Subject: Planar omnidirectional gear drive for our teaching lab

Hello,

Our university lab teaches mechanisms and lends exhibits to museums. We need a planar omnidirectional gear drive unit for the bench. In it, gears push one flat table in any direction in its plane, and both inputs stay where they are. People will lean over it, so the gears must be easy to see from above, and the upper corners must be safe to bump into.

The table should travel 98 mm in each of its two directions, to suit our exercise sheets. It must push with 20 N in both directions at once and carry a 1 kg load that we screw on. With the inputs held still, the table's free play should stay under 0.5 mm. It needs solid end stops that withstand a full push from our drives.

We bring the motors or hand cranks, with their electrical limits and shields. They drive through spur gears of module 1, 20° pressure angle and 10 mm face width, so the unit needs two inputs that mesh with these. Neither input may need or receive more than 2 N m.

The unit stands loose on a level table in a dry room. It may be up to 350 mm square and 200 mm high over everything, and no more than 12 kg, so that one person can carry it. Between loans nobody may look after it for months, so it must still reach its forces if the lubricant has gone.

We expect to need three a year. This is a premium instrument: smooth running matters more than price, though we won't pay for waste. How you make it, and who supplies you, is up to you.

Kind regards,
Mechanisms teaching lab

## Design

**What the pushes ask of the inputs**

X runs to the right, Y to the rear, Z up. Both directions push at once, so the gears of one rub on the table while the other moves it. I take the worst case, dry teeth with a friction coefficient of 0.35. Each push is then F = 20 + 0.35 F / cos 20° = 32 N.

At the other extreme, someone applies 2 N m with the table against a stop. The stops, teeth and shafts must take that.

**One plate with teeth both ways**

| Choice | Taken | Alternative | Why it loses |
|---|---|---|---|
| Drive | One plate with two racks cut at right angles; one axis pushes while the other's teeth slide in its grooves | Stacked slides, the upper one driven through a splined shaft | Its pinion must slide at least 98 mm along the shaft, and two separate racks hide the idea |
| Gears per axis | A pair, outer faces 100 mm apart | One gear, 30 to 50 mm off centre | A square plate must reach 50 + 49 = 99 mm on two sides, and the corner between them sweeps to 148 mm both ways, into a post that starts at 135 mm |
| Shafts | Unequal gears, 34 and 19 teeth, on through shafts | Equal gears | Both shafts lie at one height and meet in the middle, so one pair needs stub shafts and a countershaft |
| Guide | Two size 15 rails back to back in one carriage, 47 mm high | Two ordinary slides with a plate between | One more machined piece to keep square |

The plate has 17 × 17 teeth of module 2 and is 106.8 mm square. At 49 mm of travel one gear of a pair has left it, but the other still meshes over its full 20 mm width.

**Getting two shafts past each other**

The pitch radii are 34 and 19 mm, so the shafts lie 15 mm apart in height. They are 14 mm thick where they cross, which leaves 1 mm. A 17-tooth lower gear would bring the lower brackets down onto the plate's teeth; 19 teeth leave 2 mm. At the top, the large gears pass 2 mm under the clear plate.

The price is unequal feed: 0.593 mm per degree in X and 0.332 in Y. A 45° diagonal needs unequal turns.

**Torque, from input to table**

| | X | Y |
|---|---|---|
| Needed, dry: 32 N × pitch radius | 1.1 N m | 0.6 N m |
| Allowed | 2 N m | 2 N m |
| Push at 2 N m | 59 N | 105 N |
| Shaft turn over the whole travel | 165° | 296° |

Guide drag isn't in these figures, but at least 0.9 N m is left for it. No reduction is needed inside. Nothing inside caps the torque either: motors must be limited to 2 N m at the pinion, and hand cranks need a slip clutch. The customer has yet to confirm both.

A 24-tooth input pinion has a pitch radius of 12 mm, so 2 N m loads it with 2000 / 12 / cos 20° = 177 N. On the Y shaft this acts 31.7 mm outside the bearing's middle and bends the shaft with 5.6 N m. Adding 1.3 N m from a side gear, and putting all of it on the section weakened by a keyseat (132 mm³), gives about 52 MPa in bending. A notch factor of 2 makes that 104 MPa, against about 250 MPa for C45 in reversed bending. The pinion's tooth roots see 167 / (10 × 0.34) = 49 MPa, and stainless 303 yields at 190; a lone plate tooth sees 105 × 4.5 / 19 = 25 MPa.

**Letting a gear come back into the grooves**

A gear that has left the plate must re-enter without jamming.

- Both ends of each gear flank are relieved by 0.5 mm at 30°. This leaves a module 2 tooth about 2 mm thick at its ends; a module 1 tooth would keep only about 0.5 mm.
- Keyseats in one line, and gears hobbed in pairs on a keyed arbor, keep each pair in phase.
- Plate and gear teeth are each thinned by 0.1 mm, giving 0.2 mm of backlash. Over the 100 mm span that allows 0.2 / 100 = 2 mrad between grooves and shafts.
- Each rail lies against one wall of a milled seat. Posts stand in sockets, and dowels place brackets and plate. I estimate 1.2 mrad from all their play.

Shims on the posts are chosen for 0.2 mm and keep the backlash between 0.1 and 0.3 mm.

**Pieces and how they are made**

At three a year, nothing repays a mould or die. Everything is cut from stock or bought.

| Piece | Material | Process and what it asks |
|---|---|---|
| Base, carrier | 6061-T6 | Milled; rail seat and locating holes in one set-up |
| Top | Acrylic | Milled from cast sheet, which keeps its clear faces |
| Side panels (2) | Polycarbonate | Milled from clear 3 mm sheet; a tab leans on the top's edge |
| Posts (4) | Stainless 303 | Turned; faced to length as a set |
| X and Y brackets (2 + 2) | 6061-T6 | Milled and bored; one flat profile |
| Gear plate | 7075-T6 | Milled, rack-cut both ways, hard anodised against sliding wear |
| Edge strip, on the plate's front | 6061-T6 | Milled from flat bar |
| X and Y shafts | C45, blackened | Turned, milled, ground; all keyseats in one set-up |
| Front, rear and side gears | Stainless 303 | Turned, broached, hobbed; lead-ins milled |
| Input pinions (2) | Stainless 303 | Turned, broached, hobbed; hub smaller than the tooth roots |

Bought parts are the guide, four flanged bearings 12 × 21 × 5, keys, spacers, shims, dowels, screws, nuts, pads and foam corner guards. There are no cables or hoses; the customer's drives bring their own.

**Stops**

Two M4 cap screws stand at each rail end, 81 mm from its middle. The carriage is 57 mm long and the heads 7 mm wide, so travel is 81 − 32 = 49 mm each way. With 105 N shared by two screws at the top of their heads, 5.7 mm up, the bending stress is 52.5 × 5.7 / 3.04 = 98 MPa, or 197 MPa if one takes it all. They must be A2-70 (yield 450 MPa), tightened to 200 MPa at most.

**Assembly and service**

1. Screw posts and lower rail to the base.
2. Build the table with its plate, upper rail and carriage, then slide it onto the lower rail and fit the last stops.
3. Build each shaft aside: keys, gears, spacers, bearings, then brackets and input pinion.
4. Hang the X shaft under the top, then the Y shaft across it.
5. Shim the posts and lower the head. The table is free, and any tooth may drop into any groove.
6. Screw the head down, grease the teeth and run both axes from stop to stop, also together.
7. Screw the side panels to the right and rear edges of the base.

The corner guards are stuck on last, over the four screws that hold the head. For service, peel the guards off and undo those screws.

**Check against the request**

| Target | Verdict |
|---|---|
| 98 mm travel in each direction | 98 mm nominal, with no margin; to be measured on each unit |
| 20 N on both axes, dry, within 2 N m | 1.1 and 0.6 N m by calculation; dry friction and guide drag to be tested |
| 1 kg load | Met for a load within 180 × 34 × 28 mm, such as a steel bar, screwed under the carrier's front edge; 10 N × 70 mm / 15 mm = 47 N on a guide rated 8.3 kN |
| Free play under 0.5 mm | 0.1 to 0.3 mm at the teeth; to be tested at the table |
| Stops take a full push | Screws hold, at 197 + 200 of 450 MPa; the carriage's end caps, which they catch, aren't made for this, so the stops must catch its steel body instead, a change the model doesn't have yet; this and the posts to be tested |
| Module 1 inputs, fixed in place | Met: 24 teeth, 20°, 10 mm wide |
| 350 × 350 × 200 mm | Met: 312 × 312 × 175 mm |
| 12 kg | Met: about 10.2 kg, of which the base is 30 × 30 × 1.4 cm × 2.7 g/cm³ = 3.4 kg |
| Gears visible, corners safe | Met: clear top, foam guards |
| Three a year | Met: no moulds or dies, only an arbor and a drill jig |
| Smooth running | Not shown; drag and the teeth's re-entry to be measured over the whole travel |
| Premium price | Not costed; quotes needed before release |

**Trade-offs and open points**

- At 0.1 mm of backlash only 1 mrad is allowed, less than my estimate of the play. Shim for 0.2 mm, shim up any unit that measures less, and check that the table runs free in all corners.
- The posts lean under load. With 32 N from the gears and 90 N at the X input, each takes 30 N on average and bends 0.07 mm if held at both ends, or 0.29 mm if the acrylic end turns. With 2 N m on both inputs, one post can take about 125 N. If the acrylic end turns, that is 125 × 140 / 92 = 190 MPa at its foot, where 303 yields. The inputs also push off centre and twist the head, which uses up part of the 2 mrad: 0.14 / 198 = 0.7 mrad, on top of my 1.2. The posts must grow from 10 to 12 mm, which halves the twist and leaves 106 MPa; the model still has 10. All this is to be tested.
- On top, the carrier's wings pass under the gears and take nothing higher than 10 mm.
- Through open sides fingers can reach the moving table and gears, and the customer's shields belong to the drives. Clear panels close the right and rear sides, each held by two screws. The front and left sides are still open, and that need is missed. Before release each needs a clear panel too, open only where the drive, its foot and its shield reach in, and removable for screwing on the load. The customer's drives have to give the outlines of these openings; the model doesn't have these two panels yet. Until they are on, a finger put in from the front can be caught at the right panel, which the table approaches to 11 mm.
- The inputs sit 60 to 64 mm inside the base's edge, and the drive gears must reach in above the moving plate. The drives should be bolted to the base: from outside, 90 N at an input could push a loose 10 kg unit across the table. M4 holes near the front and left edges, on both sides of each input, are there for this. The table and its load pass over the left ones, so a drive's foot must stay under 16 mm high there.

design.py (build123d, millimetres) builds the pieces and their assembly, and ends with product, the parts list, where each made piece names the folder of its shop programs. Its other words: bodies: what moves as one, the first standing still; joins: how the copies of a body hold; joints: a tree, each at 0 in the pose drawn; stops: copies that meet at the end of a range; couples: gears, screws, belts and cables; order: each copy with the way it comes from, and how far; show: about six seconds of the product at work; yearly: how many are made in a year; spec: the ratings, loads, sizes and flows of such a product; tools: tool points with their payload; tolerances: datums, sizes and fits that matter, by piece.

FILE: design.py
"""Planar omnidirectional gear drive: two crossed pairs of spur gears move one cross-toothed plate any way in its plane.

It is a bare gear unit, with no motor of its own: each shaft is turned from outside, at its input pinion.
"""
from math import acos, cos, degrees, pi, radians, sin, tan

from build123d import *


# Standard holes by thread: pitch, tap drill, clearance, cap screw's head, hexagon key
PITCH = {2: 0.4, 3: 0.5, 4: 0.7, 5: 0.8}
TAP_DRILL = {2: 1.6, 3: 2.5, 4: 3.3, 5: 4.2}
CLEAR = {2: 2.4, 3: 3.4, 4: 4.5, 5: 5.5}
HEAD = {2: 3.8, 4: 7, 5: 8.5}
KEY_SIZE = {2: 1.5, 4: 3, 5: 4}
SUNK_HEAD = 2.24  # ISO 10642 head, in diameters
SPRING_WASHER = {4: (7.6, 0.9), 5: (9.2, 1.2)}  # DIN 127 B: outside, thickness
SMALL_WASHER, STOP_WASHER = {4: (8, 0.5), 5: (9, 1)}, (9, 0.8)  # ISO 7092 on the acrylic, ISO 7089 at the stops
BREAK, FINE_BREAK = 0.5, 0.3  # edge breaks and lead-ins
DOWEL_D, DOWEL_PRESS = 4, 3.98  # an m6 pin is 0.012 to 0.032 tight in this hole
REAMER_ROOM = 0.6  # a blind reamed hole is drilled so much deeper

# Frame. The posts stand in sockets of base and top, which square the gears to the lower rail.
PAD_D, PAD_T, PAD_PITCH = 16, 1, 220
BASE_W, BASE_T, BASE_CORNER, BASE_EDGE = 300, 14, 3, 1
POST_D, POST_PITCH, HEADROOM = 10, 280, 140
SOCKET_DEEP, BASE_SOCKET_D, TOP_SOCKET_D, SPIGOT_D, SPIGOT_L = 2.5, 10, 10.1, 9.97, 3
SHIM_D, SHIM_T = 9.9, 0.5  # DIN 988 rings, 10 d12, on the posts, chosen at assembly for 0.2 of backlash at the plate
POST_THREAD, POST_DRILLED = 12.5, 15
TOP_T, TOP_R = 15, 2
TOP_SINKS = {4: (8.5, 6.5), 5: (10, 7.5)}  # counterbores by thread: across, deep
GUARD_LEG, GUARD_W, GUARD_T, GUARD_R, GUARD_LIP, GUARD_BULGE, GUARD_CORNER = 50, 20, 5, 4, 2, 50, 8
PANEL_W, PANEL_T, PANEL_R, PANEL_TAB_W, PANEL_TAB_H = 298, 3, 4, 190, 11  # the tab leans on the top's edge, between the corner guards
PANEL_SCREW_PITCH, PANEL_THREAD, PANEL_DRILLED = 220, 10.5, 12.5
SPARE_PITCH = 20
BASE_SPARE_GROUPS = [(-130, -88), (-130, 88), (-110, -131), (110, -131)]  # for the user's drives, on both sides of each input
TOP_SPARE_AT, TOP_SPARE_LONG = (126, 21), 73
BASE_Z = PAD_T + BASE_T
HANG_Z = BASE_Z + HEADROOM  # underside of the top
TOP_Z = HANG_Z + TOP_T
POST_Z, POST_L = BASE_Z - SOCKET_DEEP, HEADROOM + 2 * SOCKET_DEEP - SHIM_T
PANEL_Z = PAD_T + BASE_EDGE
PANEL_H = HANG_Z - PANEL_Z - 1  # to just under the corner guards

# Cross guide: two profile rails of size 15, back to back in one carriage. Each lies in a milled seat, and is screwed down
# with its reference flank against one wall of it, the shoulder, which sets its direction; the seat's play is at the other wall.
RAIL_L, RAIL_W, RAIL_H, RAIL_WAIST = 166, 15, 15, 11
RAIL_PITCH, RAIL_SINK_D, RAIL_SINK = 60, 7.5, 5.3
RAIL_SEAT_DEEP, RAIL_SEAT_PLAY, RAIL_SEAT_R = 1.5, 0.1, 3
GUIDE_H, CARRIAGE_W, CARRIAGE_L, CARRIAGE_GAP, GUIDE_PLAY = 47, 39, 57, 3.5, 0.05
SEAL_SCREW_D, SEAL_SCREW_H, SEAL_SCREW_AT = 3.5, 0.8, (16.5, 15)  # heads on the end seals: beside the rail's middle, above its foot
STOP_ALONG, STOP_ACROSS = 81, 15
TABLE_X, TABLE_Y = 17, -17
GUIDE_Z = BASE_Z - RAIL_SEAT_DEEP
TRAVEL = STOP_ALONG - (HEAD[4] + CARRIAGE_L) / 2  # each way, until the carriage meets the stop screws

# Table
CARRIER_L, CARRIER_W, CARRIER_T, CARRIER_CORNER = 180, 130, 11, 3
WING_COLUMNS, WING_ROWS = (65, 80), (30, 45)
EDGE_ROW, EDGE_PITCH = 61, 26
MODULE, PRESSURE = 2, 20
THINNING = 0.05  # of every tooth, in modules: 0.2 of backlash at the plate
PLATE_TEETH, PLATE_T = 17, 15
PLATE_SCREW_PITCH, PLATE_DOWELS = 80, [(-40, -20), (40, 25)]  # offset, so that it goes on one way
PLATE_SINK_D, PLATE_SINK, PLATE_THREAD, PLATE_DRILLED = 8, 4.4, 6.5, 8
PLATE_DOWEL_L, PLATE_DOWEL_IN, PLATE_DOWEL_HOLE = 12, 5, 4.03  # pressed in the carrier, a slip fit in the plate
STRIP_T, STRIP_THREAD, STRIP_DRILLED = 3, 6, 7.5
M2_SINK_D, M2_SINK = 4.2, 2
TOOTH_PITCH = pi * MODULE
PLATE_W = PLATE_TEETH * TOOTH_PITCH
STRIP_H = PLATE_T - 2.25 * MODULE
CARRIER_Z = GUIDE_Z + GUIDE_H - RAIL_SEAT_DEEP + CARRIER_T
PITCH_Z = CARRIER_Z + PLATE_T - MODULE

# Gears and shafts. Along a shaft, z runs from the unit's centre toward the input pinion.
X_TEETH, Y_TEETH, GEAR_W, GEAR_OUT, GEAR_CHAMFER = 34, 19, 20, 50, 0.8
TOOTH_LEAD, TOOTH_LEAD_ANGLE = 0.5, 30  # off both ends of each flank: it steers the plate's teeth into the gaps as they slide in
HUB_D, HUB_L = 52, 15
HUB_ACCESS_D, HUB_ACCESS = 5, 10
SHAFT_D, SHOULDER_D, FLAT_AT, FLAT_L = 12, 14, 5.5, 6
SEAT_D, GEAR_BORE = 12.005, 12.02  # 12 k5 grips the bearings, and the gears, 12 F7, slide over it
END_D, SEAT_END = 11.98, 57  # the ends are eased for the bearings to pass
KEY_W, KEY_L, KEY_SEAT, KEY_WAY = 4, 16, 2.5, 1.8  # DIN 6885 A, fitted without play (P9)
INPUT_MODULE, INPUT_TEETH, INPUT_W, INPUT_HUB_D, INPUT_HUB_L = 1, 24, 10, 20, 10
X_INPUT_END, Y_INPUT_END, TAIL_END = 86, 90, -72
BEARING_D, BEARING_W, FLANGE_D, FLANGE_T, INNER_RING_D = 21, 5, 23, 1.1, 14.8  # F6801ZZ
BEARING_SEAT = 21.01  # the middle of 21 H7: a bracket slides on its bearing, so that its dowels find their holes
SPACER_D, SPACER_T = 14, 0.8  # a bearing is pressed home on it; the shaft keeps 0.2 of end play between the brackets
X_RADIUS, Y_RADIUS = MODULE * X_TEETH / 2, MODULE * Y_TEETH / 2
X_AXIS_Z, Y_AXIS_Z = PITCH_Z + X_RADIUS, PITCH_Z + Y_RADIUS
GEAR_IN, BEARING_IN, INPUT_L = GEAR_OUT - GEAR_W, GEAR_OUT + SPACER_T, INPUT_W + INPUT_HUB_L

# Brackets
BRACKET_IN, BRACKET_T, BRACKET_W, STEM_W, STEM_L, STEM_FILLET = 52, 10, 52, 30, 42, 2.2
BRACKET_SCREW_PITCH, BRACKET_DOWEL_PITCH = 42, 16
BRACKET_DOWEL_L, BRACKET_DOWEL_IN, TOP_DOWEL_HOLE = 20, 7, 4.05  # a slip fit in the acrylic
BRACKET_MID = BRACKET_IN + BRACKET_T / 2
X_DROP, Y_DROP = HANG_Z - X_AXIS_Z, HANG_Z - Y_AXIS_Z
STEM_END = STEM_W / 2  # the stem ends as far under the bore as it reaches beside it

# Ratings, with a film of lithium grease on the teeth. While one axis pushes, its teeth drag in the grooves along the other:
# with the full force on both and the teeth run dry, the X pinion takes 1.1 N m and the Y pinion 0.6.
FORCE, INPUT_TORQUE, PAYLOAD = 20, 2, 1  # N on each axis at once, N m at most at a pinion, kg


def grid(along, across, centre=(0, 0)):
    """The four corners of a rectangle of holes."""
    return [(centre[0] + i * along / 2, centre[1] + j * across / 2) for i, j in ((-1, -1), (1, -1), (1, 1), (-1, 1))]


def round_the_centre(points):
    """Places at the front bracket, and the same at the right, rear and left ones."""
    return [p for x, y in points for p in ((x, y), (-y, x), (-x, -y), (y, -x))]


# Hole patterns
POSTS = grid(POST_PITCH, POST_PITCH)
RAIL_HOLES = [-RAIL_PITCH, 0, RAIL_PITCH]
BASE_M4 = [p for group in BASE_SPARE_GROUPS for p in grid(SPARE_PITCH, SPARE_PITCH, group)] + [(0, y) for y in RAIL_HOLES] + grid(2 * STOP_ACROSS, 2 * STOP_ALONG)
TOP_SCREWS = round_the_centre([(s * BRACKET_SCREW_PITCH / 2, -BRACKET_MID) for s in (-1, 1)])
TOP_DOWELS = round_the_centre([(s * BRACKET_DOWEL_PITCH / 2, -BRACKET_MID) for s in (-1, 1)])
TOP_SPARES = grid(SPARE_PITCH, TOP_SPARE_LONG, TOP_SPARE_AT)
STRIP_SCREWS = [(k - 1.5) * EDGE_PITCH for k in range(4)]
CARRIER_M4 = ([p for x in WING_COLUMNS for y in WING_ROWS for p in grid(2 * x, 2 * y)] + [(x, 0) for x in RAIL_HOLES]
              + grid(2 * STOP_ALONG, 2 * STOP_ACROSS))
CARRIER_M3 = [p for x in (*STRIP_SCREWS[2:], *WING_COLUMNS) for p in grid(2 * x, 2 * EDGE_ROW)]
PLATE_SCREWS = grid(PLATE_SCREW_PITCH, PLATE_SCREW_PITCH)
PANEL_SCREWS = [-PANEL_SCREW_PITCH / 2, PANEL_SCREW_PITCH / 2]

# Along each shaft: its ends, its shoulders each way, the middles of its keys, the middle of the flat for the pinion's set screw
X_SHAFT, Y_SHAFT = (dict(ends=(TAIL_END, end), shoulder=shoulder, keys=(key, -key, end - INPUT_L / 2), flat=end - INPUT_W - INPUT_HUB_L / 2)
                    for end, shoulder, key in ((X_INPUT_END, GEAR_IN - HUB_L, GEAR_IN - HUB_L + 1 + KEY_L / 2), (Y_INPUT_END, GEAR_IN, GEAR_IN + GEAR_W / 2)))

UP, DOWN = (Align.CENTER, Align.CENTER, Align.MIN), (Align.CENTER, Align.CENTER, Align.MAX)


def aim(point, outward):
    """A place on a face: +z looks out of it, and holes and shanks go in along -z."""
    return Plane(point, z_dir=outward).location


def at_height(points, z, outward=(0, 0, 1)):
    return [aim((x, y, z), outward) for x, y in points]


def polar(radius, angle):
    return radius * cos(angle), radius * sin(angle)


def blind_thread(size, threaded, drilled):
    """The room of a blind tapped hole that enters at z = 0."""
    with BuildPart() as hole:
        Cylinder(size / 2, threaded, align=DOWN)
        Cylinder(TAP_DRILL[size] / 2, drilled, align=DOWN)
    return hole.part


def blind_dowel_hole(size, reamed):
    with BuildPart() as hole:
        Cylinder(size / 2, reamed, align=DOWN)
        Cylinder(DOWEL_D / 2 - 0.1, reamed + REAMER_ROOM, align=DOWN)
    return hole.part


def post_socket(size):
    """The room of a post's socket that enters at z = 0."""
    with BuildPart() as socket:
        Cylinder(size / 2, SOCKET_DEEP, align=DOWN)
        Cone(size / 2, size / 2 + FINE_BREAK, FINE_BREAK, align=DOWN)
    return socket.part


def rail_seat_outline():
    with BuildSketch(mode=Mode.PRIVATE) as outline:
        with Locations((0, -RAIL_W / 2)):  # from the shoulder
            RectangleRounded(RAIL_L + 2 * RAIL_SEAT_R, RAIL_W + RAIL_SEAT_PLAY, RAIL_SEAT_R, align=(Align.CENTER, Align.MIN))
    return outline.sketch


def rail_seat():
    """The room of a rail's seat along X, with its lead-in, that enters at z = 0."""
    with BuildPart() as seat:
        extrude(rail_seat_outline(), amount=-RAIL_SEAT_DEEP)
        with BuildSketch():
            add(rail_seat_outline())
            offset(amount=FINE_BREAK)
        extrude(amount=-FINE_BREAK, taper=45)
    return seat.part


def gap_flank(module, teeth, wider=0):
    """Points up one flank of an involute gear's gap on +X: the root, then the involute to past the tip. wider moves flank and root into the metal."""
    pitch_r, pressure = module * teeth / 2, radians(PRESSURE)
    base_r, root_r, past_r = pitch_r * cos(pressure), pitch_r - 1.25 * module - wider, pitch_r + 1.1 * module
    start_r = max(base_r, root_r + 0.2 * module)

    def half_gap(r):
        roll = acos(base_r / r)
        return (pi / 2 + THINNING) / teeth - (tan(pressure) - pressure) + tan(roll) - roll + wider / base_r

    radii = [start_r + (past_r - start_r) * (k / 6) ** 1.5 for k in range(7)]
    return [polar(root_r, half_gap(start_r)), *(polar(r, half_gap(r)) for r in radii)]


def tooth_gap(module, teeth, wider=0):
    root, *involute = gap_flank(module, teeth, wider)
    with BuildSketch(mode=Mode.PRIVATE) as gap:
        with BuildLine():
            Line(root, involute[0])
            Spline(involute)
            mirror(about=Plane.XZ)
            for x, y in (root, involute[-1]):
                ThreePointArc((x, -y), (Vector(x, y).length, 0), (x, y))
        make_face()
    return gap.sketch


def tip_diameter(module, teeth):
    return module * (teeth + 2)


def spur_gear(module, teeth, width, bore, edge, hub_d=0, hub_l=0, lead=0):
    """Teeth from z = 0 to width, and the hub above them; the keyway is on +X, and a gap on -X."""
    with BuildPart() as gap:
        if lead:
            ramp = lead / tan(radians(TOOTH_LEAD_ANGLE))
            loft([Pos(0, 0, z) * tooth_gap(module, teeth, wider) for z, wider in ((0, lead), (ramp, 0), (width - ramp, 0), (width, lead))], ruled=True)
        else:
            extrude(tooth_gap(module, teeth), amount=width, dir=(0, 0, 1))
    with BuildPart() as gear:
        Cylinder(tip_diameter(module, teeth) / 2, width, align=UP)
        chamfer(gear.edges().filter_by(GeomType.CIRCLE), edge)
        if hub_l:
            Cylinder(hub_d / 2, width + hub_l, align=UP)
            chamfer(gear.edges().group_by(Axis.Z)[-1], BREAK)
        Hole(bore / 2)
        chamfer(gear.edges().filter_by(GeomType.CIRCLE).group_by(SortBy.RADIUS)[0], BREAK)
        with PolarLocations(0, teeth, start_angle=180):
            add(gap.part, mode=Mode.SUBTRACT)
        Box(SHAFT_D / 2 + KEY_WAY, KEY_W, width + hub_l, align=(Align.MIN, Align.CENTER, Align.MIN), mode=Mode.SUBTRACT)
    return gear.part


# Made pieces

def cut_corners(length, width, corner):
    with BuildSketch(mode=Mode.PRIVATE) as outline:
        Rectangle(length, width)
        chamfer(outline.vertices(), corner)
    return outline.sketch


def base_outline():
    return cut_corners(BASE_W, BASE_W, BASE_CORNER)


def make_base():
    with BuildPart() as base:
        extrude(base_outline(), amount=-BASE_T)
        chamfer(base.edges().filter_by(Plane.XY), BASE_EDGE)
        with Locations(Rot(0, 0, 90)):
            add(rail_seat(), mode=Mode.SUBTRACT)
        with Locations(BASE_M4):
            Hole(4 / 2)
        with Locations(POSTS):
            add(post_socket(BASE_SOCKET_D), mode=Mode.SUBTRACT)
        with Locations([aim((BASE_W / 2, y, -BASE_T / 2), (1, 0, 0)) for y in PANEL_SCREWS] + [aim((x, BASE_W / 2, -BASE_T / 2), (0, 1, 0)) for x in PANEL_SCREWS]):
            add(blind_thread(4, PANEL_THREAD, PANEL_DRILLED), mode=Mode.SUBTRACT)
        with Locations(at_height(POSTS, -BASE_T, (0, 0, -1))):
            CounterSinkHole(CLEAR[5] / 2, 5 * SUNK_HEAD / 2, counter_sink_angle=90)
    return base.part


def make_post():
    with BuildPart() as post:
        Cylinder(SPIGOT_D / 2, POST_L, align=UP)
        chamfer(post.edges().filter_by(GeomType.CIRCLE), FINE_BREAK)
        with Locations((0, 0, POST_L / 2)):
            Cylinder(POST_D / 2, POST_L - 2 * SPIGOT_L)
        with Locations(aim((0, 0, 0), (0, 0, -1)), aim((0, 0, POST_L), (0, 0, 1))):
            add(blind_thread(5, POST_THREAD, POST_DRILLED), mode=Mode.SUBTRACT)
    return post.part


def top_outline():
    with BuildSketch(mode=Mode.PRIVATE) as outline:
        RectangleRounded(BASE_W, BASE_W, TOP_R)
    return outline.sketch


def make_top():
    with BuildPart() as top:
        extrude(top_outline(), amount=-TOP_T)
        chamfer(top.edges().filter_by(Plane.XY), BREAK)
        for size, holes in ((5, POSTS), (4, TOP_SCREWS)):
            with Locations(holes):
                CounterBoreHole(CLEAR[size] / 2, TOP_SINKS[size][0] / 2, TOP_SINKS[size][1])
        with Locations(at_height(POSTS, -TOP_T, (0, 0, -1))):
            add(post_socket(TOP_SOCKET_D), mode=Mode.SUBTRACT)
        with Locations(at_height(TOP_DOWELS, -TOP_T, (0, 0, -1))):
            CounterSinkHole(TOP_DOWEL_HOLE / 2, TOP_DOWEL_HOLE / 2 + FINE_BREAK, counter_sink_angle=90)
        with Locations(TOP_SPARES):
            Hole(CLEAR[3] / 2)
    return top.part


def make_side_panel():
    """Right and rear panel alike; the origin is the middle of the lower edge, and +z looks out of the unit."""
    side, tab, tab_end = PANEL_W / 2, PANEL_TAB_W / 2, PANEL_H + PANEL_TAB_H
    with BuildPart() as panel:
        with BuildSketch() as outline:
            Polygon((-side, 0), (side, 0), (side, PANEL_H), (tab, PANEL_H), (tab, tab_end), (-tab, tab_end), (-tab, PANEL_H), (-side, PANEL_H), align=None)
            fillet(outline.vertices(), PANEL_R)
        extrude(amount=PANEL_T)
        chamfer(panel.edges().group_by(Axis.Z)[-1], BREAK)
        with Locations([(x, BASE_T / 2 - BASE_EDGE) for x in PANEL_SCREWS]):
            Hole(CLEAR[4] / 2)
    return panel.part


def bracket_outline(drop):
    """A T about the bearing: its bar lies against the top, drop above the axis."""
    neck = STEM_L - STEM_END
    with BuildSketch(mode=Mode.PRIVATE) as outline:
        with Locations((0, drop)):
            Rectangle(BRACKET_W, drop - neck, align=(Align.CENTER, Align.MAX))
            Rectangle(STEM_W, drop + STEM_END, align=(Align.CENTER, Align.MAX))
        fillet([v for v in outline.vertices() if abs(v.Y - neck) < 0.1 and abs(v.X) < STEM_W / 2 + 0.1], STEM_FILLET)
    return outline.sketch


def bracket(drop):
    with BuildPart() as part:
        extrude(bracket_outline(drop), amount=BRACKET_T)
        Hole(BEARING_SEAT / 2)
        chamfer(part.edges().filter_by(GeomType.CIRCLE).group_by(SortBy.RADIUS)[-1], FINE_BREAK)
        with Locations([aim((s * BRACKET_SCREW_PITCH / 2, drop, BRACKET_T / 2), (0, 1, 0)) for s in (-1, 1)]):
            Hole(CLEAR[4] / 2)
        with Locations([aim((s * BRACKET_DOWEL_PITCH / 2, drop, BRACKET_T / 2), (0, 1, 0)) for s in (-1, 1)]):
            add(blind_dowel_hole(DOWEL_PRESS, BRACKET_DOWEL_IN + 1), mode=Mode.SUBTRACT)
    return part.part


def make_x_bracket():
    return bracket(X_DROP)


def make_y_bracket():
    return bracket(Y_DROP)


def make_large_gear():
    """Front and rear gear alike."""
    with BuildPart() as gear:
        add(spur_gear(MODULE, X_TEETH, GEAR_W, GEAR_BORE, GEAR_CHAMFER, HUB_D, HUB_L, TOOTH_LEAD))
        with Locations(aim((HUB_D / 2, 0, GEAR_W + HUB_L / 2), (1, 0, 0))):  # set screw over the key
            Cylinder(4 / 2, HUB_D / 2, align=DOWN, mode=Mode.SUBTRACT)
            Cylinder(HUB_ACCESS_D / 2, HUB_ACCESS, align=DOWN, mode=Mode.SUBTRACT)
    return gear.part


def make_side_gear():
    return spur_gear(MODULE, Y_TEETH, GEAR_W, GEAR_BORE, GEAR_CHAMFER, lead=TOOTH_LEAD)


def make_input_pinion():
    with BuildPart() as pinion:
        add(spur_gear(INPUT_MODULE, INPUT_TEETH, INPUT_W, SHAFT_D, BREAK, INPUT_HUB_D, INPUT_HUB_L))
        with Locations(aim((0, 0, INPUT_W + INPUT_HUB_L / 2), (0, 1, 0))):  # the key drives, and a set screw keeps it on
            Cylinder(4 / 2, INPUT_HUB_D, align=UP, mode=Mode.SUBTRACT)
    return pinion.part


def shaft(ends, shoulder, keys, flat):
    """Keyseats in one line on +X keep both gears in phase; the flat is on -Y."""
    with BuildPart() as part:
        with Locations((0, 0, ends[0])):
            Cylinder(END_D / 2, ends[1] - ends[0], align=UP)
        chamfer(part.edges().filter_by(GeomType.CIRCLE), BREAK)
        Cylinder(SEAT_D / 2, 2 * SEAT_END)
        Cylinder(SHOULDER_D / 2, 2 * shoulder)
        with BuildSketch(Plane.YZ.offset(SHAFT_D / 2 - KEY_SEAT)):
            with Locations([(0, z) for z in keys]):
                SlotOverall(KEY_L, KEY_W, rotation=90)
        extrude(amount=KEY_W, mode=Mode.SUBTRACT)
        with Locations((0, -FLAT_AT, flat)):
            Box(SHAFT_D, SHAFT_D, FLAT_L, align=(Align.CENTER, Align.MAX, Align.CENTER), mode=Mode.SUBTRACT)
    return part.part


def make_x_shaft():
    return shaft(**X_SHAFT)


def make_y_shaft():
    return shaft(**Y_SHAFT)


def make_gear_plate():
    slope = tan(radians(PRESSURE))
    half_gap = TOOTH_PITCH / 4 + THINNING * MODULE / 2  # on the pitch plane
    at_root, at_tip = half_gap - 1.25 * MODULE * slope, half_gap + MODULE * slope
    with BuildPart() as plate:
        Box(PLATE_W, PLATE_W, PLATE_T, align=UP)
        for plane in (Plane.XZ, Plane.YZ):  # two racks at right angles
            with BuildSketch(plane):
                with GridLocations(TOOTH_PITCH, 1, PLATE_TEETH + 1, 1):
                    Polygon((-at_root, STRIP_H), (at_root, STRIP_H), (at_tip, PLATE_T), (-at_tip, PLATE_T), align=None)
            extrude(amount=PLATE_W, both=True, mode=Mode.SUBTRACT)
        with Locations(at_height(PLATE_SCREWS, 0, (0, 0, -1))):
            add(blind_thread(4, PLATE_THREAD, PLATE_DRILLED), mode=Mode.SUBTRACT)
        with Locations(at_height(PLATE_DOWELS, 0, (0, 0, -1))):
            add(blind_dowel_hole(PLATE_DOWEL_HOLE, PLATE_DOWEL_IN + 1), mode=Mode.SUBTRACT)
        with Locations([aim((x, -PLATE_W / 2, STRIP_H / 2), (0, -1, 0)) for x in STRIP_SCREWS]):
            add(blind_thread(2, STRIP_THREAD, STRIP_DRILLED), mode=Mode.SUBTRACT)
    return plate.part


def make_edge_strip():
    with BuildPart() as strip:
        Box(PLATE_W, STRIP_H, STRIP_T, align=DOWN)
        with Locations([(x, 0) for x in STRIP_SCREWS]):
            CounterBoreHole(CLEAR[2] / 2, M2_SINK_D / 2, M2_SINK)
    return strip.part


def carrier_outline():
    return cut_corners(CARRIER_L, CARRIER_W, CARRIER_CORNER)


def make_carrier():
    with BuildPart() as carrier:
        extrude(carrier_outline(), amount=-CARRIER_T)
        chamfer(carrier.edges().filter_by(Plane.XY), BREAK)
        with Locations(Location((0, 0, -CARRIER_T), (180, 0, 0))):
            add(rail_seat(), mode=Mode.SUBTRACT)
        for size, holes in ((4, CARRIER_M4), (3, CARRIER_M3), (DOWEL_PRESS, PLATE_DOWELS)):
            with Locations(holes):
                Hole(size / 2)
        with Locations(at_height(PLATE_SCREWS, -CARRIER_T, (0, 0, -1))):
            CounterBoreHole(CLEAR[4] / 2, PLATE_SINK_D / 2, PLATE_SINK)
    return carrier.part


# Bought pieces

def ring(bore, outside, height):
    with BuildPart() as part:
        Cylinder(outside / 2, height, align=UP)
        Hole(bore / 2)
    return part.part


def hexagon(across_flats):
    with BuildSketch(mode=Mode.PRIVATE) as outline:
        RegularPolygon(across_flats / 2, 6, major_radius=False)
    return outline.sketch


def cap_screw(size, length):
    with BuildPart() as screw:
        Cylinder(HEAD[size] / 2, size, align=UP)
        Cylinder(size / 2, length, align=DOWN)
        chamfer(screw.edges().group_by(Axis.Z)[0] + screw.edges().group_by(Axis.Z)[-1], size / 10)
        extrude(Pos(0, 0, size) * hexagon(KEY_SIZE[size]), amount=-0.55 * size, mode=Mode.SUBTRACT)
    return screw.part


def washer_stack(size, washer):
    return washer[1] + SPRING_WASHER[size][1]


def washer_screw(size, length, washer):
    """A cap screw with a captive spring washer and plain washer; the origin is under the plain one."""
    # The three are one solid, and the spring washer, pressed flat, is a closed ring
    with BuildPart() as screw:
        Cylinder(washer[0] / 2, washer[1], align=UP)
        with Locations((0, 0, washer_stack(size, washer))):
            Cylinder(SPRING_WASHER[size][0] / 2, SPRING_WASHER[size][1], align=DOWN)
            add(cap_screw(size, length))
    return screw.part


def countersunk_screw(size, length):
    head_r = size * SUNK_HEAD / 2
    with BuildPart() as screw:
        Cone(size / 2, head_r, head_r - size / 2, align=DOWN)
        Cylinder(size / 2, length, align=DOWN)
        chamfer(screw.edges().group_by(Axis.Z)[0], size / 10)
        extrude(hexagon(KEY_SIZE[size - 1]), amount=-0.44 * size, mode=Mode.SUBTRACT)
    return screw.part


def set_screw(size, length):
    with BuildPart() as screw:
        Cylinder(size / 2, length, align=DOWN)
        chamfer(screw.edges().group_by(Axis.Z)[0], 0.12 * size)
        extrude(hexagon(size / 2), amount=-0.39 * length, mode=Mode.SUBTRACT)
    return screw.part


def nut(size, across_flats, height):
    with BuildPart() as part:
        Cylinder(across_flats * 0.58, height, align=UP)
        chamfer(part.edges().filter_by(GeomType.CIRCLE), across_flats * 0.07)
        extrude(hexagon(across_flats), amount=height, mode=Mode.INTERSECT)
        Hole(size / 2)
    return part.part


def dowel(length):
    with BuildPart() as pin:
        Cylinder(DOWEL_D / 2, length, align=UP)
        chamfer(pin.edges().filter_by(GeomType.CIRCLE), DOWEL_D / 10)
    return pin.part


def make_key():
    with BuildPart() as key:
        with BuildSketch():
            SlotOverall(KEY_L, KEY_W)
        extrude(amount=KEY_W)
        chamfer(key.edges().group_by(Axis.Z)[0] + key.edges().group_by(Axis.Z)[-1], 0.2)
    return key.part


def make_bearing_outer():
    # Balls, cage and shields are one solid with the outer ring
    with BuildPart() as outer:
        Cylinder(BEARING_D / 2, BEARING_W, align=UP)
        Cylinder(FLANGE_D / 2, FLANGE_T, align=UP)
        chamfer(outer.edges().group_by(Axis.Z)[-1], 0.3)
        Hole(INNER_RING_D / 2 + 0.05)
        with Locations((0, 0, 0), (0, 0, BEARING_W)):  # the shields lie a little low
            Cylinder(BEARING_D / 2 - 1, 0.6, mode=Mode.SUBTRACT)
    return outer.part


def rail_section(play):
    side, waist, h = RAIL_W / 2 + play, RAIL_WAIST / 2 + play, RAIL_H
    half = [(side, 0), (side, 0.3 * h), (waist, 0.45 * h), (waist, 0.65 * h), (side, 0.8 * h - play), (side, 0.95 * h + play), (side - 0.05 * h, h + play)]
    with BuildSketch(Plane.YZ, mode=Mode.PRIVATE) as section:
        Polygon(*half, *[(-y, z) for y, z in reversed(half)], align=None)
    return section.sketch


def make_rail():
    with BuildPart() as rail:
        extrude(rail_section(0), amount=RAIL_L / 2, both=True)
        with Locations([(x, 0, RAIL_H) for x in RAIL_HOLES]):
            CounterBoreHole(CLEAR[4] / 2, RAIL_SINK_D / 2, RAIL_SINK)
    return rail.part


def make_cross_carriage():
    cap_h, seal_t, (beside, above) = GUIDE_H / 2 - CARRIAGE_GAP - 1, 2, SEAL_SCREW_AT
    with BuildPart() as head:
        Cylinder(SEAL_SCREW_D / 2, SEAL_SCREW_H, align=UP)
        fillet(head.edges().group_by(Axis.Z)[-1], SEAL_SCREW_H / 2)
        extrude(hexagon(KEY_SIZE[2]), amount=SEAL_SCREW_H, mode=Mode.SUBTRACT)
    with BuildPart() as carriage:
        with Locations((0, 0, GUIDE_H / 2)):
            Box(CARRIAGE_W, CARRIAGE_W, GUIDE_H - 2 * CARRIAGE_GAP)
        for rail_foot in (Rot(0, 0, 90), Pos(0, 0, GUIDE_H) * Rot(180, 0, 0)):
            with Locations(rail_foot * Pos(0, 0, CARRIAGE_GAP)):  # ball return caps and end seals
                Box(CARRIAGE_L - 2 * seal_t, CARRIAGE_W - 1, cap_h, align=UP)
                Box(CARRIAGE_L, CARRIAGE_W - 2, cap_h - 0.5, align=UP)
            with Locations([rail_foot * aim((x, y, above), (x, 0, 0)) for x, y in grid(CARRIAGE_L, 2 * beside)]):
                add(head.part)
            extrude(rail_foot * rail_section(GUIDE_PLAY), amount=CARRIAGE_L, both=True, mode=Mode.SUBTRACT)
    return carriage.part


def make_corner_guard():
    """A foam angle, mitred and folded round the top's corner, which is the origin."""
    inner = GUARD_W - GUARD_T
    with BuildPart() as guard:
        with BuildSketch(Plane.YZ.offset(-GUARD_T)) as section:
            with BuildLine():
                Polyline((-GUARD_LIP, -TOP_T), (0, -TOP_T), (0, 0), (inner, 0), (inner, GUARD_LIP + 1))
                RadiusArc((inner, GUARD_LIP + 1), (-GUARD_T, GUARD_T), -GUARD_BULGE * 2)
                RadiusArc((-GUARD_T, GUARD_T), (-GUARD_LIP, -TOP_T), -GUARD_BULGE)
            make_face()
            fillet(section.vertices().sort_by(Axis.X)[0], GUARD_R)
        extrude(amount=GUARD_LEG)
        mitre = Plane((0, 0, 0), z_dir=(1, -1, 0))
        split(bisect_by=mitre)
        mirror(about=mitre)
        with BuildSketch(Plane.XY.offset(-TOP_T)):  # the fold is round
            with Locations((-GUARD_T, -GUARD_T)):
                RectangleRounded(2 * GUARD_LEG, 2 * GUARD_LEG, GUARD_CORNER, align=Align.MIN)
        extrude(amount=2 * TOP_T, mode=Mode.INTERSECT)
        with Locations(Location((0, 0, GUARD_LIP), 45)):  # the mitre's open seam
            Box(GUARD_LEG, 0.5, GUARD_T, align=UP, mode=Mode.SUBTRACT)
    return guard.part


def make_pad():
    with BuildPart() as pad:
        Cone(0.42 * PAD_D, PAD_D / 2, PAD_T, align=DOWN)
    return pad.part


# Places
def shaft_turn(travel, teeth):
    """A shaft's turn with the table so far off centre; at the centre its keys look down."""
    return degrees(travel / (MODULE * teeth / 2)) + 360 * (teeth // 2) / teeth


X_AXIS = Plane((0, 0, X_AXIS_Z), x_dir=(0, 0, 1), z_dir=(0, -1, 0)).location
Y_AXIS = Plane((0, 0, Y_AXIS_Z), x_dir=(0, 0, 1), z_dir=(-1, 0, 0)).location
X_TURNED, Y_TURNED = X_AXIS * Rot(0, 0, shaft_turn(TABLE_X, X_TEETH)), Y_AXIS * Rot(0, 0, shaft_turn(-TABLE_Y, Y_TEETH))
SHAFTS = [(X_TURNED, X_SHAFT), (Y_TURNED, Y_SHAFT)]
REVERSED = Rot(180, 0, 0)  # end for end, with the keyway still on its side
ENDS = [Location(), REVERSED]
TABLE = Pos(TABLE_X, TABLE_Y, CARRIER_Z)
LOWER_RAIL, UPPER_RAIL = Location((0, 0, GUIDE_Z), 90), Pos(TABLE_X, TABLE_Y, GUIDE_Z + GUIDE_H) * REVERSED
STOPS = [rail * Pos(x, y, RAIL_SEAT_DEEP) for rail in (LOWER_RAIL, UPPER_RAIL) for x, y in grid(2 * STOP_ALONG, 2 * STOP_ACROSS)]
STRIP = TABLE * Pos(0, -PLATE_W / 2 - STRIP_T, STRIP_H / 2) * Rot(90, 0, 0)
PANELS = [Rot(0, 0, turn) * Pos(0, -BASE_W / 2, PANEL_Z) * Rot(90, 0, 0) for turn in (90, 180)]  # right, rear
X_SCREWS = [p for p in TOP_SCREWS if abs(p[1]) == BRACKET_MID]
Y_SCREWS = [p for p in TOP_SCREWS if abs(p[0]) == BRACKET_MID]
WASHER_SCREWS = {"Top screw": (5, 16, SMALL_WASHER[5]), "X bracket screw": (4, 25, SMALL_WASHER[4]), "Y bracket screw": (4, 40, SMALL_WASHER[4]),
                 "Stop screw": (4, 12, STOP_WASHER)}
NUT_Z = {drop: HANG_Z - (drop + STEM_END - STEM_L) for drop in (X_DROP, Y_DROP)}

if __name__ == "__main__":
    post, pad, guard, rail, shim = make_post(), make_pad(), make_corner_guard(), make_rail(), ring(5.1, SHIM_D, SHIM_T)
    side_panel = make_side_panel()
    x_bracket, y_bracket, large_gear, side_gear, input_pinion = make_x_bracket(), make_y_bracket(), make_large_gear(), make_side_gear(), make_input_pinion()
    bearing_outer, bearing_inner = make_bearing_outer(), ring(SHAFT_D, INNER_RING_D, BEARING_W)
    key, spacer, plate_dowel, bracket_dowel = make_key(), ring(SHAFT_D + 0.1, SPACER_D, SPACER_T), dowel(PLATE_DOWEL_L), dowel(BRACKET_DOWEL_L)
    m2x6, m4x12, m4x16, m5x20 = cap_screw(2, 6), cap_screw(4, 12), cap_screw(4, 16), countersunk_screw(5, 20)
    top_screw, x_screw, y_screw, stop_screw = (washer_screw(*sizes) for sizes in WASHER_SCREWS.values())
    m4x4, m4_nut = set_screw(4, 4), nut(4, 7, 3.2)
    assembly = Compound(children=[
        Pos(0, 0, BASE_Z) * make_base(),  # Base-1
        *[Pos(x, y, PAD_T) * pad for x, y in grid(PAD_PITCH, PAD_PITCH)],  # Foot pad
        *[Pos(x, y, POST_Z) * post for x, y in POSTS],  # Post
        *[place * m5x20 for place in at_height(POSTS, PAD_T, (0, 0, -1))],  # Post screw
        *[Pos(x, y, POST_Z + POST_L) * shim for x, y in POSTS],  # Post shim
        Pos(0, 0, TOP_Z) * make_top(),  # Top-1
        *[place * top_screw for place in at_height(POSTS, TOP_Z - TOP_SINKS[5][1])],  # Top screw
        *[Location((x, y, TOP_Z), 90 * k) * guard for k, (x, y) in enumerate(grid(BASE_W, BASE_W))],  # Corner guard
        *[place * side_panel for place in PANELS],  # Side panel
        *[place * Pos(x, BASE_T / 2 - BASE_EDGE, PANEL_T) * m4x12 for place in PANELS for x in PANEL_SCREWS],  # Panel screw

        *[place * rail for place in (LOWER_RAIL, UPPER_RAIL)],  # Guide rail
        *[place * Pos(x, 0, RAIL_H - RAIL_SINK) * m4x16 for place in (LOWER_RAIL, UPPER_RAIL) for x in RAIL_HOLES],  # Rail screw
        Pos(0, TABLE_Y, GUIDE_Z) * make_cross_carriage(),  # Cross carriage-1
        *[place * stop_screw for place in STOPS],  # Stop screw
        TABLE * make_carrier(),  # Carrier-1
        TABLE * make_gear_plate(),  # Gear plate-1
        *[TABLE * Pos(x, y, PLATE_DOWEL_IN - PLATE_DOWEL_L) * plate_dowel for x, y in PLATE_DOWELS],  # Plate dowel
        *[TABLE * place * m4x12 for place in at_height(PLATE_SCREWS, PLATE_SINK - CARRIER_T, (0, 0, -1))],  # Plate screw
        STRIP * make_edge_strip(),  # Edge strip-1
        *[STRIP * Pos(x, 0, -M2_SINK) * m2x6 for x in STRIP_SCREWS],  # Strip screw

        *[X_AXIS * end * Location((0, 0, BRACKET_IN), -90) * x_bracket for end in ENDS],  # X bracket
        *[Y_AXIS * end * Location((0, 0, BRACKET_IN), -90) * y_bracket for end in ENDS],  # Y bracket
        *[Pos(x, y, HANG_Z - BRACKET_DOWEL_IN) * bracket_dowel for x, y in TOP_DOWELS],  # Bracket dowel
        *[place * x_screw for place in at_height(X_SCREWS, TOP_Z - TOP_SINKS[4][1])],  # X bracket screw
        *[place * y_screw for place in at_height(Y_SCREWS, TOP_Z - TOP_SINKS[4][1])],  # Y bracket screw
        *[Pos(x, y, NUT_Z[drop]) * Rot(180, 0, turn) * m4_nut for holes, drop, turn in ((X_SCREWS, X_DROP, 90), (Y_SCREWS, Y_DROP, 0)) for x, y in holes],  # Bracket nut
        *[axis * end * Pos(0, 0, BEARING_IN) * bearing_outer for axis in (X_AXIS, Y_AXIS) for end in ENDS],  # Bearing outer ring
        *[axis * end * Pos(0, 0, BEARING_IN) * bearing_inner for axis in (X_AXIS, Y_AXIS) for end in ENDS],  # Bearing inner ring
        *[axis * end * Pos(0, 0, GEAR_OUT) * spacer for axis in (X_AXIS, Y_AXIS) for end in ENDS],  # Bearing spacer

        X_TURNED * make_x_shaft(),  # X shaft-1
        Y_TURNED * make_y_shaft(),  # Y shaft-1
        *[axis * Pos(SHAFT_D / 2 - KEY_SEAT, 0, z) * Rot(0, 90, 0) * key for axis, along in SHAFTS for z in along["keys"]],  # Key
        X_TURNED * REVERSED * Pos(0, 0, -GEAR_OUT) * large_gear,  # Front gear-1
        X_TURNED * Pos(0, 0, -GEAR_OUT) * large_gear,  # Rear gear-1
        *[Y_TURNED * Pos(0, 0, z) * side_gear for z in (GEAR_IN, -GEAR_OUT)],  # Side gear
        *[axis * Pos(0, 0, along["ends"][1]) * REVERSED * input_pinion for axis, along in SHAFTS],  # Input pinion
        *[axis * aim((0, -FLAT_AT - 4, along["flat"]), (0, -1, 0)) * m4x4 for axis, along in SHAFTS],  # Hub set screw
        *[X_TURNED * end * aim((SHAFT_D / 2 - KEY_SEAT + KEY_W + 4, 0, GEAR_IN - HUB_L / 2), (1, 0, 0)) * m4x4 for end in ENDS],  # Hub set screw
    ])


def copies(name, *numbers):
    return [f"{name}-{n}" for n in numbers]


def each(name, count):
    return copies(name, *range(1, count + 1))


def made(name, material, finish, **more):
    return {name: {"folder": name.lower().replace(" ", "_"), "material": material, "finish": finish, **more}}


def bought(names, sold_as, **more):
    return {name: {"bought": sold_as, **more} for name in names.split(", ")}


def with_washers(size, length, washer):
    return {"bought": f"socket cap screw M{size} x {length} with captive spring washer and plain washer {washer[0]}, A2", "material": "stainless steel 304", "finish": "stainless steel",
            "threads": [{"male": True, "d": size, "pitch": PITCH[size], "from": [0, 0, 0], "to": [0, 0, washer_stack(size, washer) - length]}]}


def put(names, way, travel):
    return {"put": names, "from": way, "travel": travel}


def group(name, *steps):
    return {"group": name, "steps": list(steps)}


def out_of(place, way):
    """A direction at a place, in the unit's frame."""
    return list((place * Pos(*way)).position - place.position)


ABOVE, BELOW, LEFT, RIGHT, FRONT, REAR = [0, 0, 1], [0, 0, -1], [-1, 0, 0], [1, 0, 0], [0, -1, 0], [0, 1, 0]
ALUMINIUM, STAINLESS = "aluminium 6061-T6", "stainless steel 303"
BEARING = "flanged ball bearing F6801ZZ, 12 x 21 x 5, clearance C3"
BRACKETS = {1: ("X bracket-1", (1, 5)), 2: ("X bracket-2", (3, 7)), 3: ("Y bracket-1", (4, 8)), 4: ("Y bracket-2", (2, 6))}  # by bearing, with their dowels
X_RANGE, Y_RANGE = ([-TRAVEL - now, TRAVEL - now] for now in (TABLE_X, TABLE_Y))
X_FEED, Y_FEED = radians(X_RADIUS), radians(Y_RADIUS)  # mm a degree


def shaft_end(n, outward):
    """The spacer; the bearing, pressed home by its inner ring; then the bracket, which slides over it."""
    name, dowels = BRACKETS[n]
    return [put([f"Bearing spacer-{n}"], outward, 45),
            put([f"Bearing outer ring-{n}", f"Bearing inner ring-{n}"], outward, 45),
            group(f"bracket {n}", {"put": [name]}, put(copies("Bracket dowel", *dowels), ABOVE, 10)),
            put([f"@bracket {n}"], outward, 45)]


def input_end(n, outward):
    axis = SHAFTS[n - 1][0]
    return [put([f"Key-{3 * n}"], out_of(axis, RIGHT), 10), put([f"Input pinion-{n}"], outward, 25), put([f"Hub set screw-{n}"], out_of(axis, FRONT), 10)]


def held(point, size, position, **more):
    return {"at": list(point), "size": size, "position": position, **more}


product = {
    "name": "Planar omnidirectional gear drive unit",
    "yearly": 3,
    "pieces": {
        **made("Base", ALUMINIUM, "aluminium"),
        **made("Post", STAINLESS, "polished stainless steel"),
        **made("Top", "acrylic", "clear"),
        **made("Side panel", "polycarbonate", "clear"),
        **made("Carrier", ALUMINIUM, "aluminium"),
        **made("Gear plate", "aluminium 7075-T6", "dark grey anodised aluminium"),
        **made("Edge strip", ALUMINIUM, "aluminium"),
        **made("X bracket", ALUMINIUM, "aluminium"),
        **made("Y bracket", ALUMINIUM, "aluminium"),
        **made("X shaft", "steel C45", "blackened steel"),
        **made("Y shaft", "steel C45", "blackened steel"),
        **made("Front gear", STAINLESS, "stainless steel", folder="large_gear"),
        **made("Rear gear", STAINLESS, "stainless steel", folder="large_gear"),
        **made("Side gear", STAINLESS, "stainless steel"),
        **made("Input pinion", STAINLESS, "stainless steel"),
        **bought("Guide rail", f"profile rail 15 for a cross guide, {RAIL_L} long, 8.3 kN", material="bearing steel", finish="dark grey steel", grams=245),
        **bought("Cross carriage", f"cross guide carriage for two profile rails 15, {GUIDE_H} high, 8.3 kN", material="bearing steel", finish="dark grey steel", grams=340),
        # A bearing's two rings come as one unit; they are listed apart
        **bought("Bearing outer ring", BEARING, material="bearing steel", finish="steel", grams=5),
        **bought("Bearing inner ring", BEARING, material="bearing steel", finish="steel", grams=2),
        **bought("Bearing spacer", "shim ring 12 x 14 x 0.8, steel", material="steel", finish="steel", grams=0.3),
        **bought("Post shim", "shim ring 5 x 10 x 0.5, steel, DIN 988", material="steel", finish="steel", grams=0.2),
        **bought("Key", "parallel key DIN6885 A 4 x 4 x 16, steel C45", material="steel C45", finish="bright steel", grams=1.9),
        **bought("Corner guard", "self-adhesive foam corner guard 50 x 50 x 20, NBR", material="foam", finish="black rubber", grams=3),
        # The screws on the acrylic are tightened only until their spring washers lie flat.
        **{name: with_washers(*sizes) for name, sizes in WASHER_SCREWS.items()},
        **bought("Foot pad", "FOOT 16x1"),
        **bought("Post screw", "ISO10642 M5x20", finish="stainless steel"),
        **bought("Bracket nut", "ISO4032 M4", finish="stainless steel"),
        **bought("Rail screw", "ISO4762 M4x16"),
        **bought("Plate screw, Panel screw", "ISO4762 M4x12", finish="stainless steel"),
        **bought("Strip screw", "ISO4762 M2x6", finish="stainless steel"),
        # The set screws go in with medium thread lock, which is kept off the acrylic.
        **bought("Hub set screw", "ISO4026 M4x4"),
        **bought("Plate dowel", "ISO2338 4x12"),
        **bought("Bracket dowel", "ISO2338 4x20"),
    },
    "bodies": {
        "frame": ["Base-1"],
        "saddle": ["Cross carriage-1"],
        "table": ["Carrier-1", "Gear plate-1", "Edge strip-1", "Guide rail-2", *copies("Rail screw", 4, 5, 6), *each("Plate dowel", 2),
                  *each("Plate screw", 4), *each("Strip screw", 4), *copies("Stop screw", 5, 6, 7, 8)],
        "x gears": ["X shaft-1", "Front gear-1", "Rear gear-1", "Input pinion-1", *copies("Hub set screw", 1, 3, 4), *copies("Key", 1, 2, 3),
                    *copies("Bearing inner ring", 1, 2), *copies("Bearing spacer", 1, 2)],
        "y gears": ["Y shaft-1", *each("Side gear", 2), "Input pinion-2", "Hub set screw-2", *copies("Key", 4, 5, 6),
                    *copies("Bearing inner ring", 3, 4), *copies("Bearing spacer", 3, 4)],
    },
    "joins": [
        *[[c, "Base-1", "glue"] for c in each("Foot pad", 4)],
        *[[c, "Top-1", "glue"] for c in each("Corner guard", 4)],
        *[[c, "Carrier-1", "press"] for c in each("Plate dowel", 2)],
        *[[c, holder, "press"] for holder, dowels in BRACKETS.values() for c in copies("Bracket dowel", *dowels)],
        *[[f"Bearing inner ring-{n}", f"{axis} shaft-1", "press"] for n, axis in enumerate("XXYY", 1)],
    ],
    "joints": [
        {"name": "y", "type": "slide", "on": "frame", "moves": "saddle", "at": [0, TABLE_Y, GUIDE_Z + RAIL_H], "axis": REAR, "range": Y_RANGE},
        {"name": "x", "type": "slide", "on": "saddle", "moves": "table", "at": [0, TABLE_Y, GUIDE_Z + GUIDE_H - RAIL_H], "axis": RIGHT, "range": X_RANGE},
        {"name": "x shaft", "type": "hinge", "on": "frame", "moves": "x gears", "at": [0, 0, X_AXIS_Z], "axis": FRONT, "range": [end / X_FEED for end in X_RANGE]},
        {"name": "y shaft", "type": "hinge", "on": "frame", "moves": "y gears", "at": [0, 0, Y_AXIS_Z], "axis": RIGHT, "range": [end / Y_FEED for end in Y_RANGE]},
    ],
    "stops": [{"joint": joint, "at": end / feed, "between": ["Cross carriage-1", f"Stop screw-{n}"]}
              for joint, ends, feed, screws in (("x shaft", X_RANGE, X_FEED, (6, 5)), ("y shaft", Y_RANGE, Y_FEED, (1, 2))) for end, n in zip(ends, screws)],
    # Both gears of a shaft mesh with the plate, and one carries on alone when the other has left it; one of each pair is named
    "couples": [
        {"follows": "x", "drive": "x shaft", "ratio": X_FEED, "between": ["Gear plate-1", "Front gear-1"]},
        {"follows": "y", "drive": "y shaft", "ratio": Y_FEED, "between": ["Gear plate-1", "Side gear-2"]},
    ],
    # The load is screwed under the carrier's front edge, to the wings' holes: there a bar of 180 x 34, 28 deep (1.3 kg in steel),
    # clears the guide over the whole travel. On top, the wings pass under the gears and take nothing higher than 10.
    "tools": [{"on": "Carrier-1", "at": [TABLE_X, TABLE_Y - WING_ROWS[1], CARRIER_Z - CARRIER_T], "payload_kg": PAYLOAD}],
    "order": [
        {"put": ["Base-1"]},
        put(each("Post", 4), ABOVE, 10),
        put(each("Post screw", 4), BELOW, 30),
        put(each("Foot pad", 4), BELOW, 5),
        put(["Guide rail-1"], ABOVE, 10),  # each rail is held to its shoulder while its screws are tightened
        put(each("Rail screw", 3), ABOVE, 25),
        put(copies("Stop screw", 1, 4), ABOVE, 15),
        group("table",
              {"put": ["Carrier-1"]},
              put(each("Plate dowel", 2), ABOVE, 15),
              put(["Gear plate-1"], ABOVE, 10),
              put(each("Plate screw", 4), BELOW, 20),
              put(["Edge strip-1"], FRONT, 15),
              put(each("Strip screw", 4), FRONT, 15),
              put(["Guide rail-2"], BELOW, 10),
              put(copies("Rail screw", 4, 5, 6), BELOW, 25),
              put(["Cross carriage-1"], LEFT, 110),
              put(copies("Stop screw", 5, 6, 7, 8), BELOW, 15)),
        put(["@table"], REAR, 240),
        put(copies("Stop screw", 2, 3), ABOVE, 15),
        group("x unit",
              {"put": ["X shaft-1"]},
              put(copies("Key", 1, 2), out_of(X_TURNED, RIGHT), 10),
              put(["Front gear-1"], FRONT, 75),
              put(["Rear gear-1"], REAR, 65),
              *shaft_end(1, FRONT), *shaft_end(2, REAR), *input_end(1, FRONT),
              put(copies("Hub set screw", 3, 4), out_of(X_TURNED, RIGHT), 22)),
        group("y unit",
              {"put": ["Y shaft-1"]},
              put(copies("Key", 4, 5), out_of(Y_TURNED, RIGHT), 10),
              put(["Side gear-1"], LEFT, 65),
              put(["Side gear-2"], RIGHT, 45),
              *shaft_end(3, LEFT), *shaft_end(4, RIGHT), *input_end(2, LEFT)),
        group("head",
              {"put": ["Top-1"]},
              put(["@x unit"], BELOW, 20),
              put(each("X bracket screw", 4), ABOVE, 35),
              put(copies("Bracket nut", 1, 2, 3, 4), BELOW, 8),
              put(["@y unit"], BELOW, 90),
              put(each("Y bracket screw", 4), ABOVE, 50),
              put(copies("Bracket nut", 5, 6, 7, 8), BELOW, 8)),
        put(each("Post shim", 4), ABOVE, 5),
        put(["@head"], ABOVE, 80),  # the table is free, and any tooth may drop into any groove
        put(each("Top screw", 4), ABOVE, 30),
        put(["Side panel-1"], RIGHT, 20),
        put(copies("Panel screw", 1, 2), RIGHT, 20),
        put(["Side panel-2"], REAR, 20),
        put(copies("Panel screw", 3, 4), REAR, 20),
        put(each("Corner guard", 4), ABOVE, 20),
    ],
    "show": [{"move": {"x shaft": (x - TABLE_X) / X_FEED, "y shaft": (y - TABLE_Y) / Y_FEED}, "seconds": seconds} for x, y, seconds in (
        (-40, TABLE_Y, 1.2), (-40, 40, 1.2), (0, 0, 1), (40, -40, 1), (40, 15, 1.1), (TABLE_X, TABLE_Y, 0.8))],
    # With the rails on their shoulders, the play of sockets and dowels adds up to 1.2 mrad between grooves and shafts; the backlash allows 2.
    "tolerances": {
        **{name: {"datums": [[0, 0, 0], [*PLATE_DOWELS[0], z]], "features": [held((x, y, z), "H7", 0.02) for x, y in PLATE_DOWELS]}
           for name, z in (("Carrier", -CARRIER_T / 2), ("Gear plate", PLATE_DOWEL_IN / 2))},
        "Base": {"datums": [[RAIL_PITCH, 0, 0], [RAIL_W / 2, 0, -RAIL_SEAT_DEEP / 2]],
                 "features": [held((x, y, -SOCKET_DEEP / 2), "H7", 0.05, d=BASE_SOCKET_D) for x, y in POSTS]},
        "Top": {"datums": [[0, 0, -TOP_T], [*POSTS[0], SOCKET_DEEP / 2 - TOP_T]],
                "features": [*[held((x, y, SOCKET_DEEP / 2 - TOP_T), "H8", 0.05, d=TOP_SOCKET_D) for x, y in POSTS],
                             *[held((x, y, -TOP_T / 2), "H8", 0.03) for x, y in TOP_DOWELS]]},
    },
    "spec": {
        # A corner guard stands out on one side, a panel with its screws' heads, 4 high, on the other
        "size": [BASE_W + GUARD_T + PANEL_T + 4, BASE_W + GUARD_T + PANEL_T + 4, TOP_Z + GUARD_T],
        "grams": 10200,
        # The user's motors drive the input pinions through gears of module 1.
        "work": [{"drive": f"{axis} shaft", "by": "motor", "out": axis, "travel": 2 * TRAVEL, "newtons": FORCE, "rated": 1000 * INPUT_TORQUE} for axis in "xy"],
        "loads": [{"joint": f"{axis} shaft", "newton_metres": INPUT_TORQUE} for axis in "xy"],
    },
}
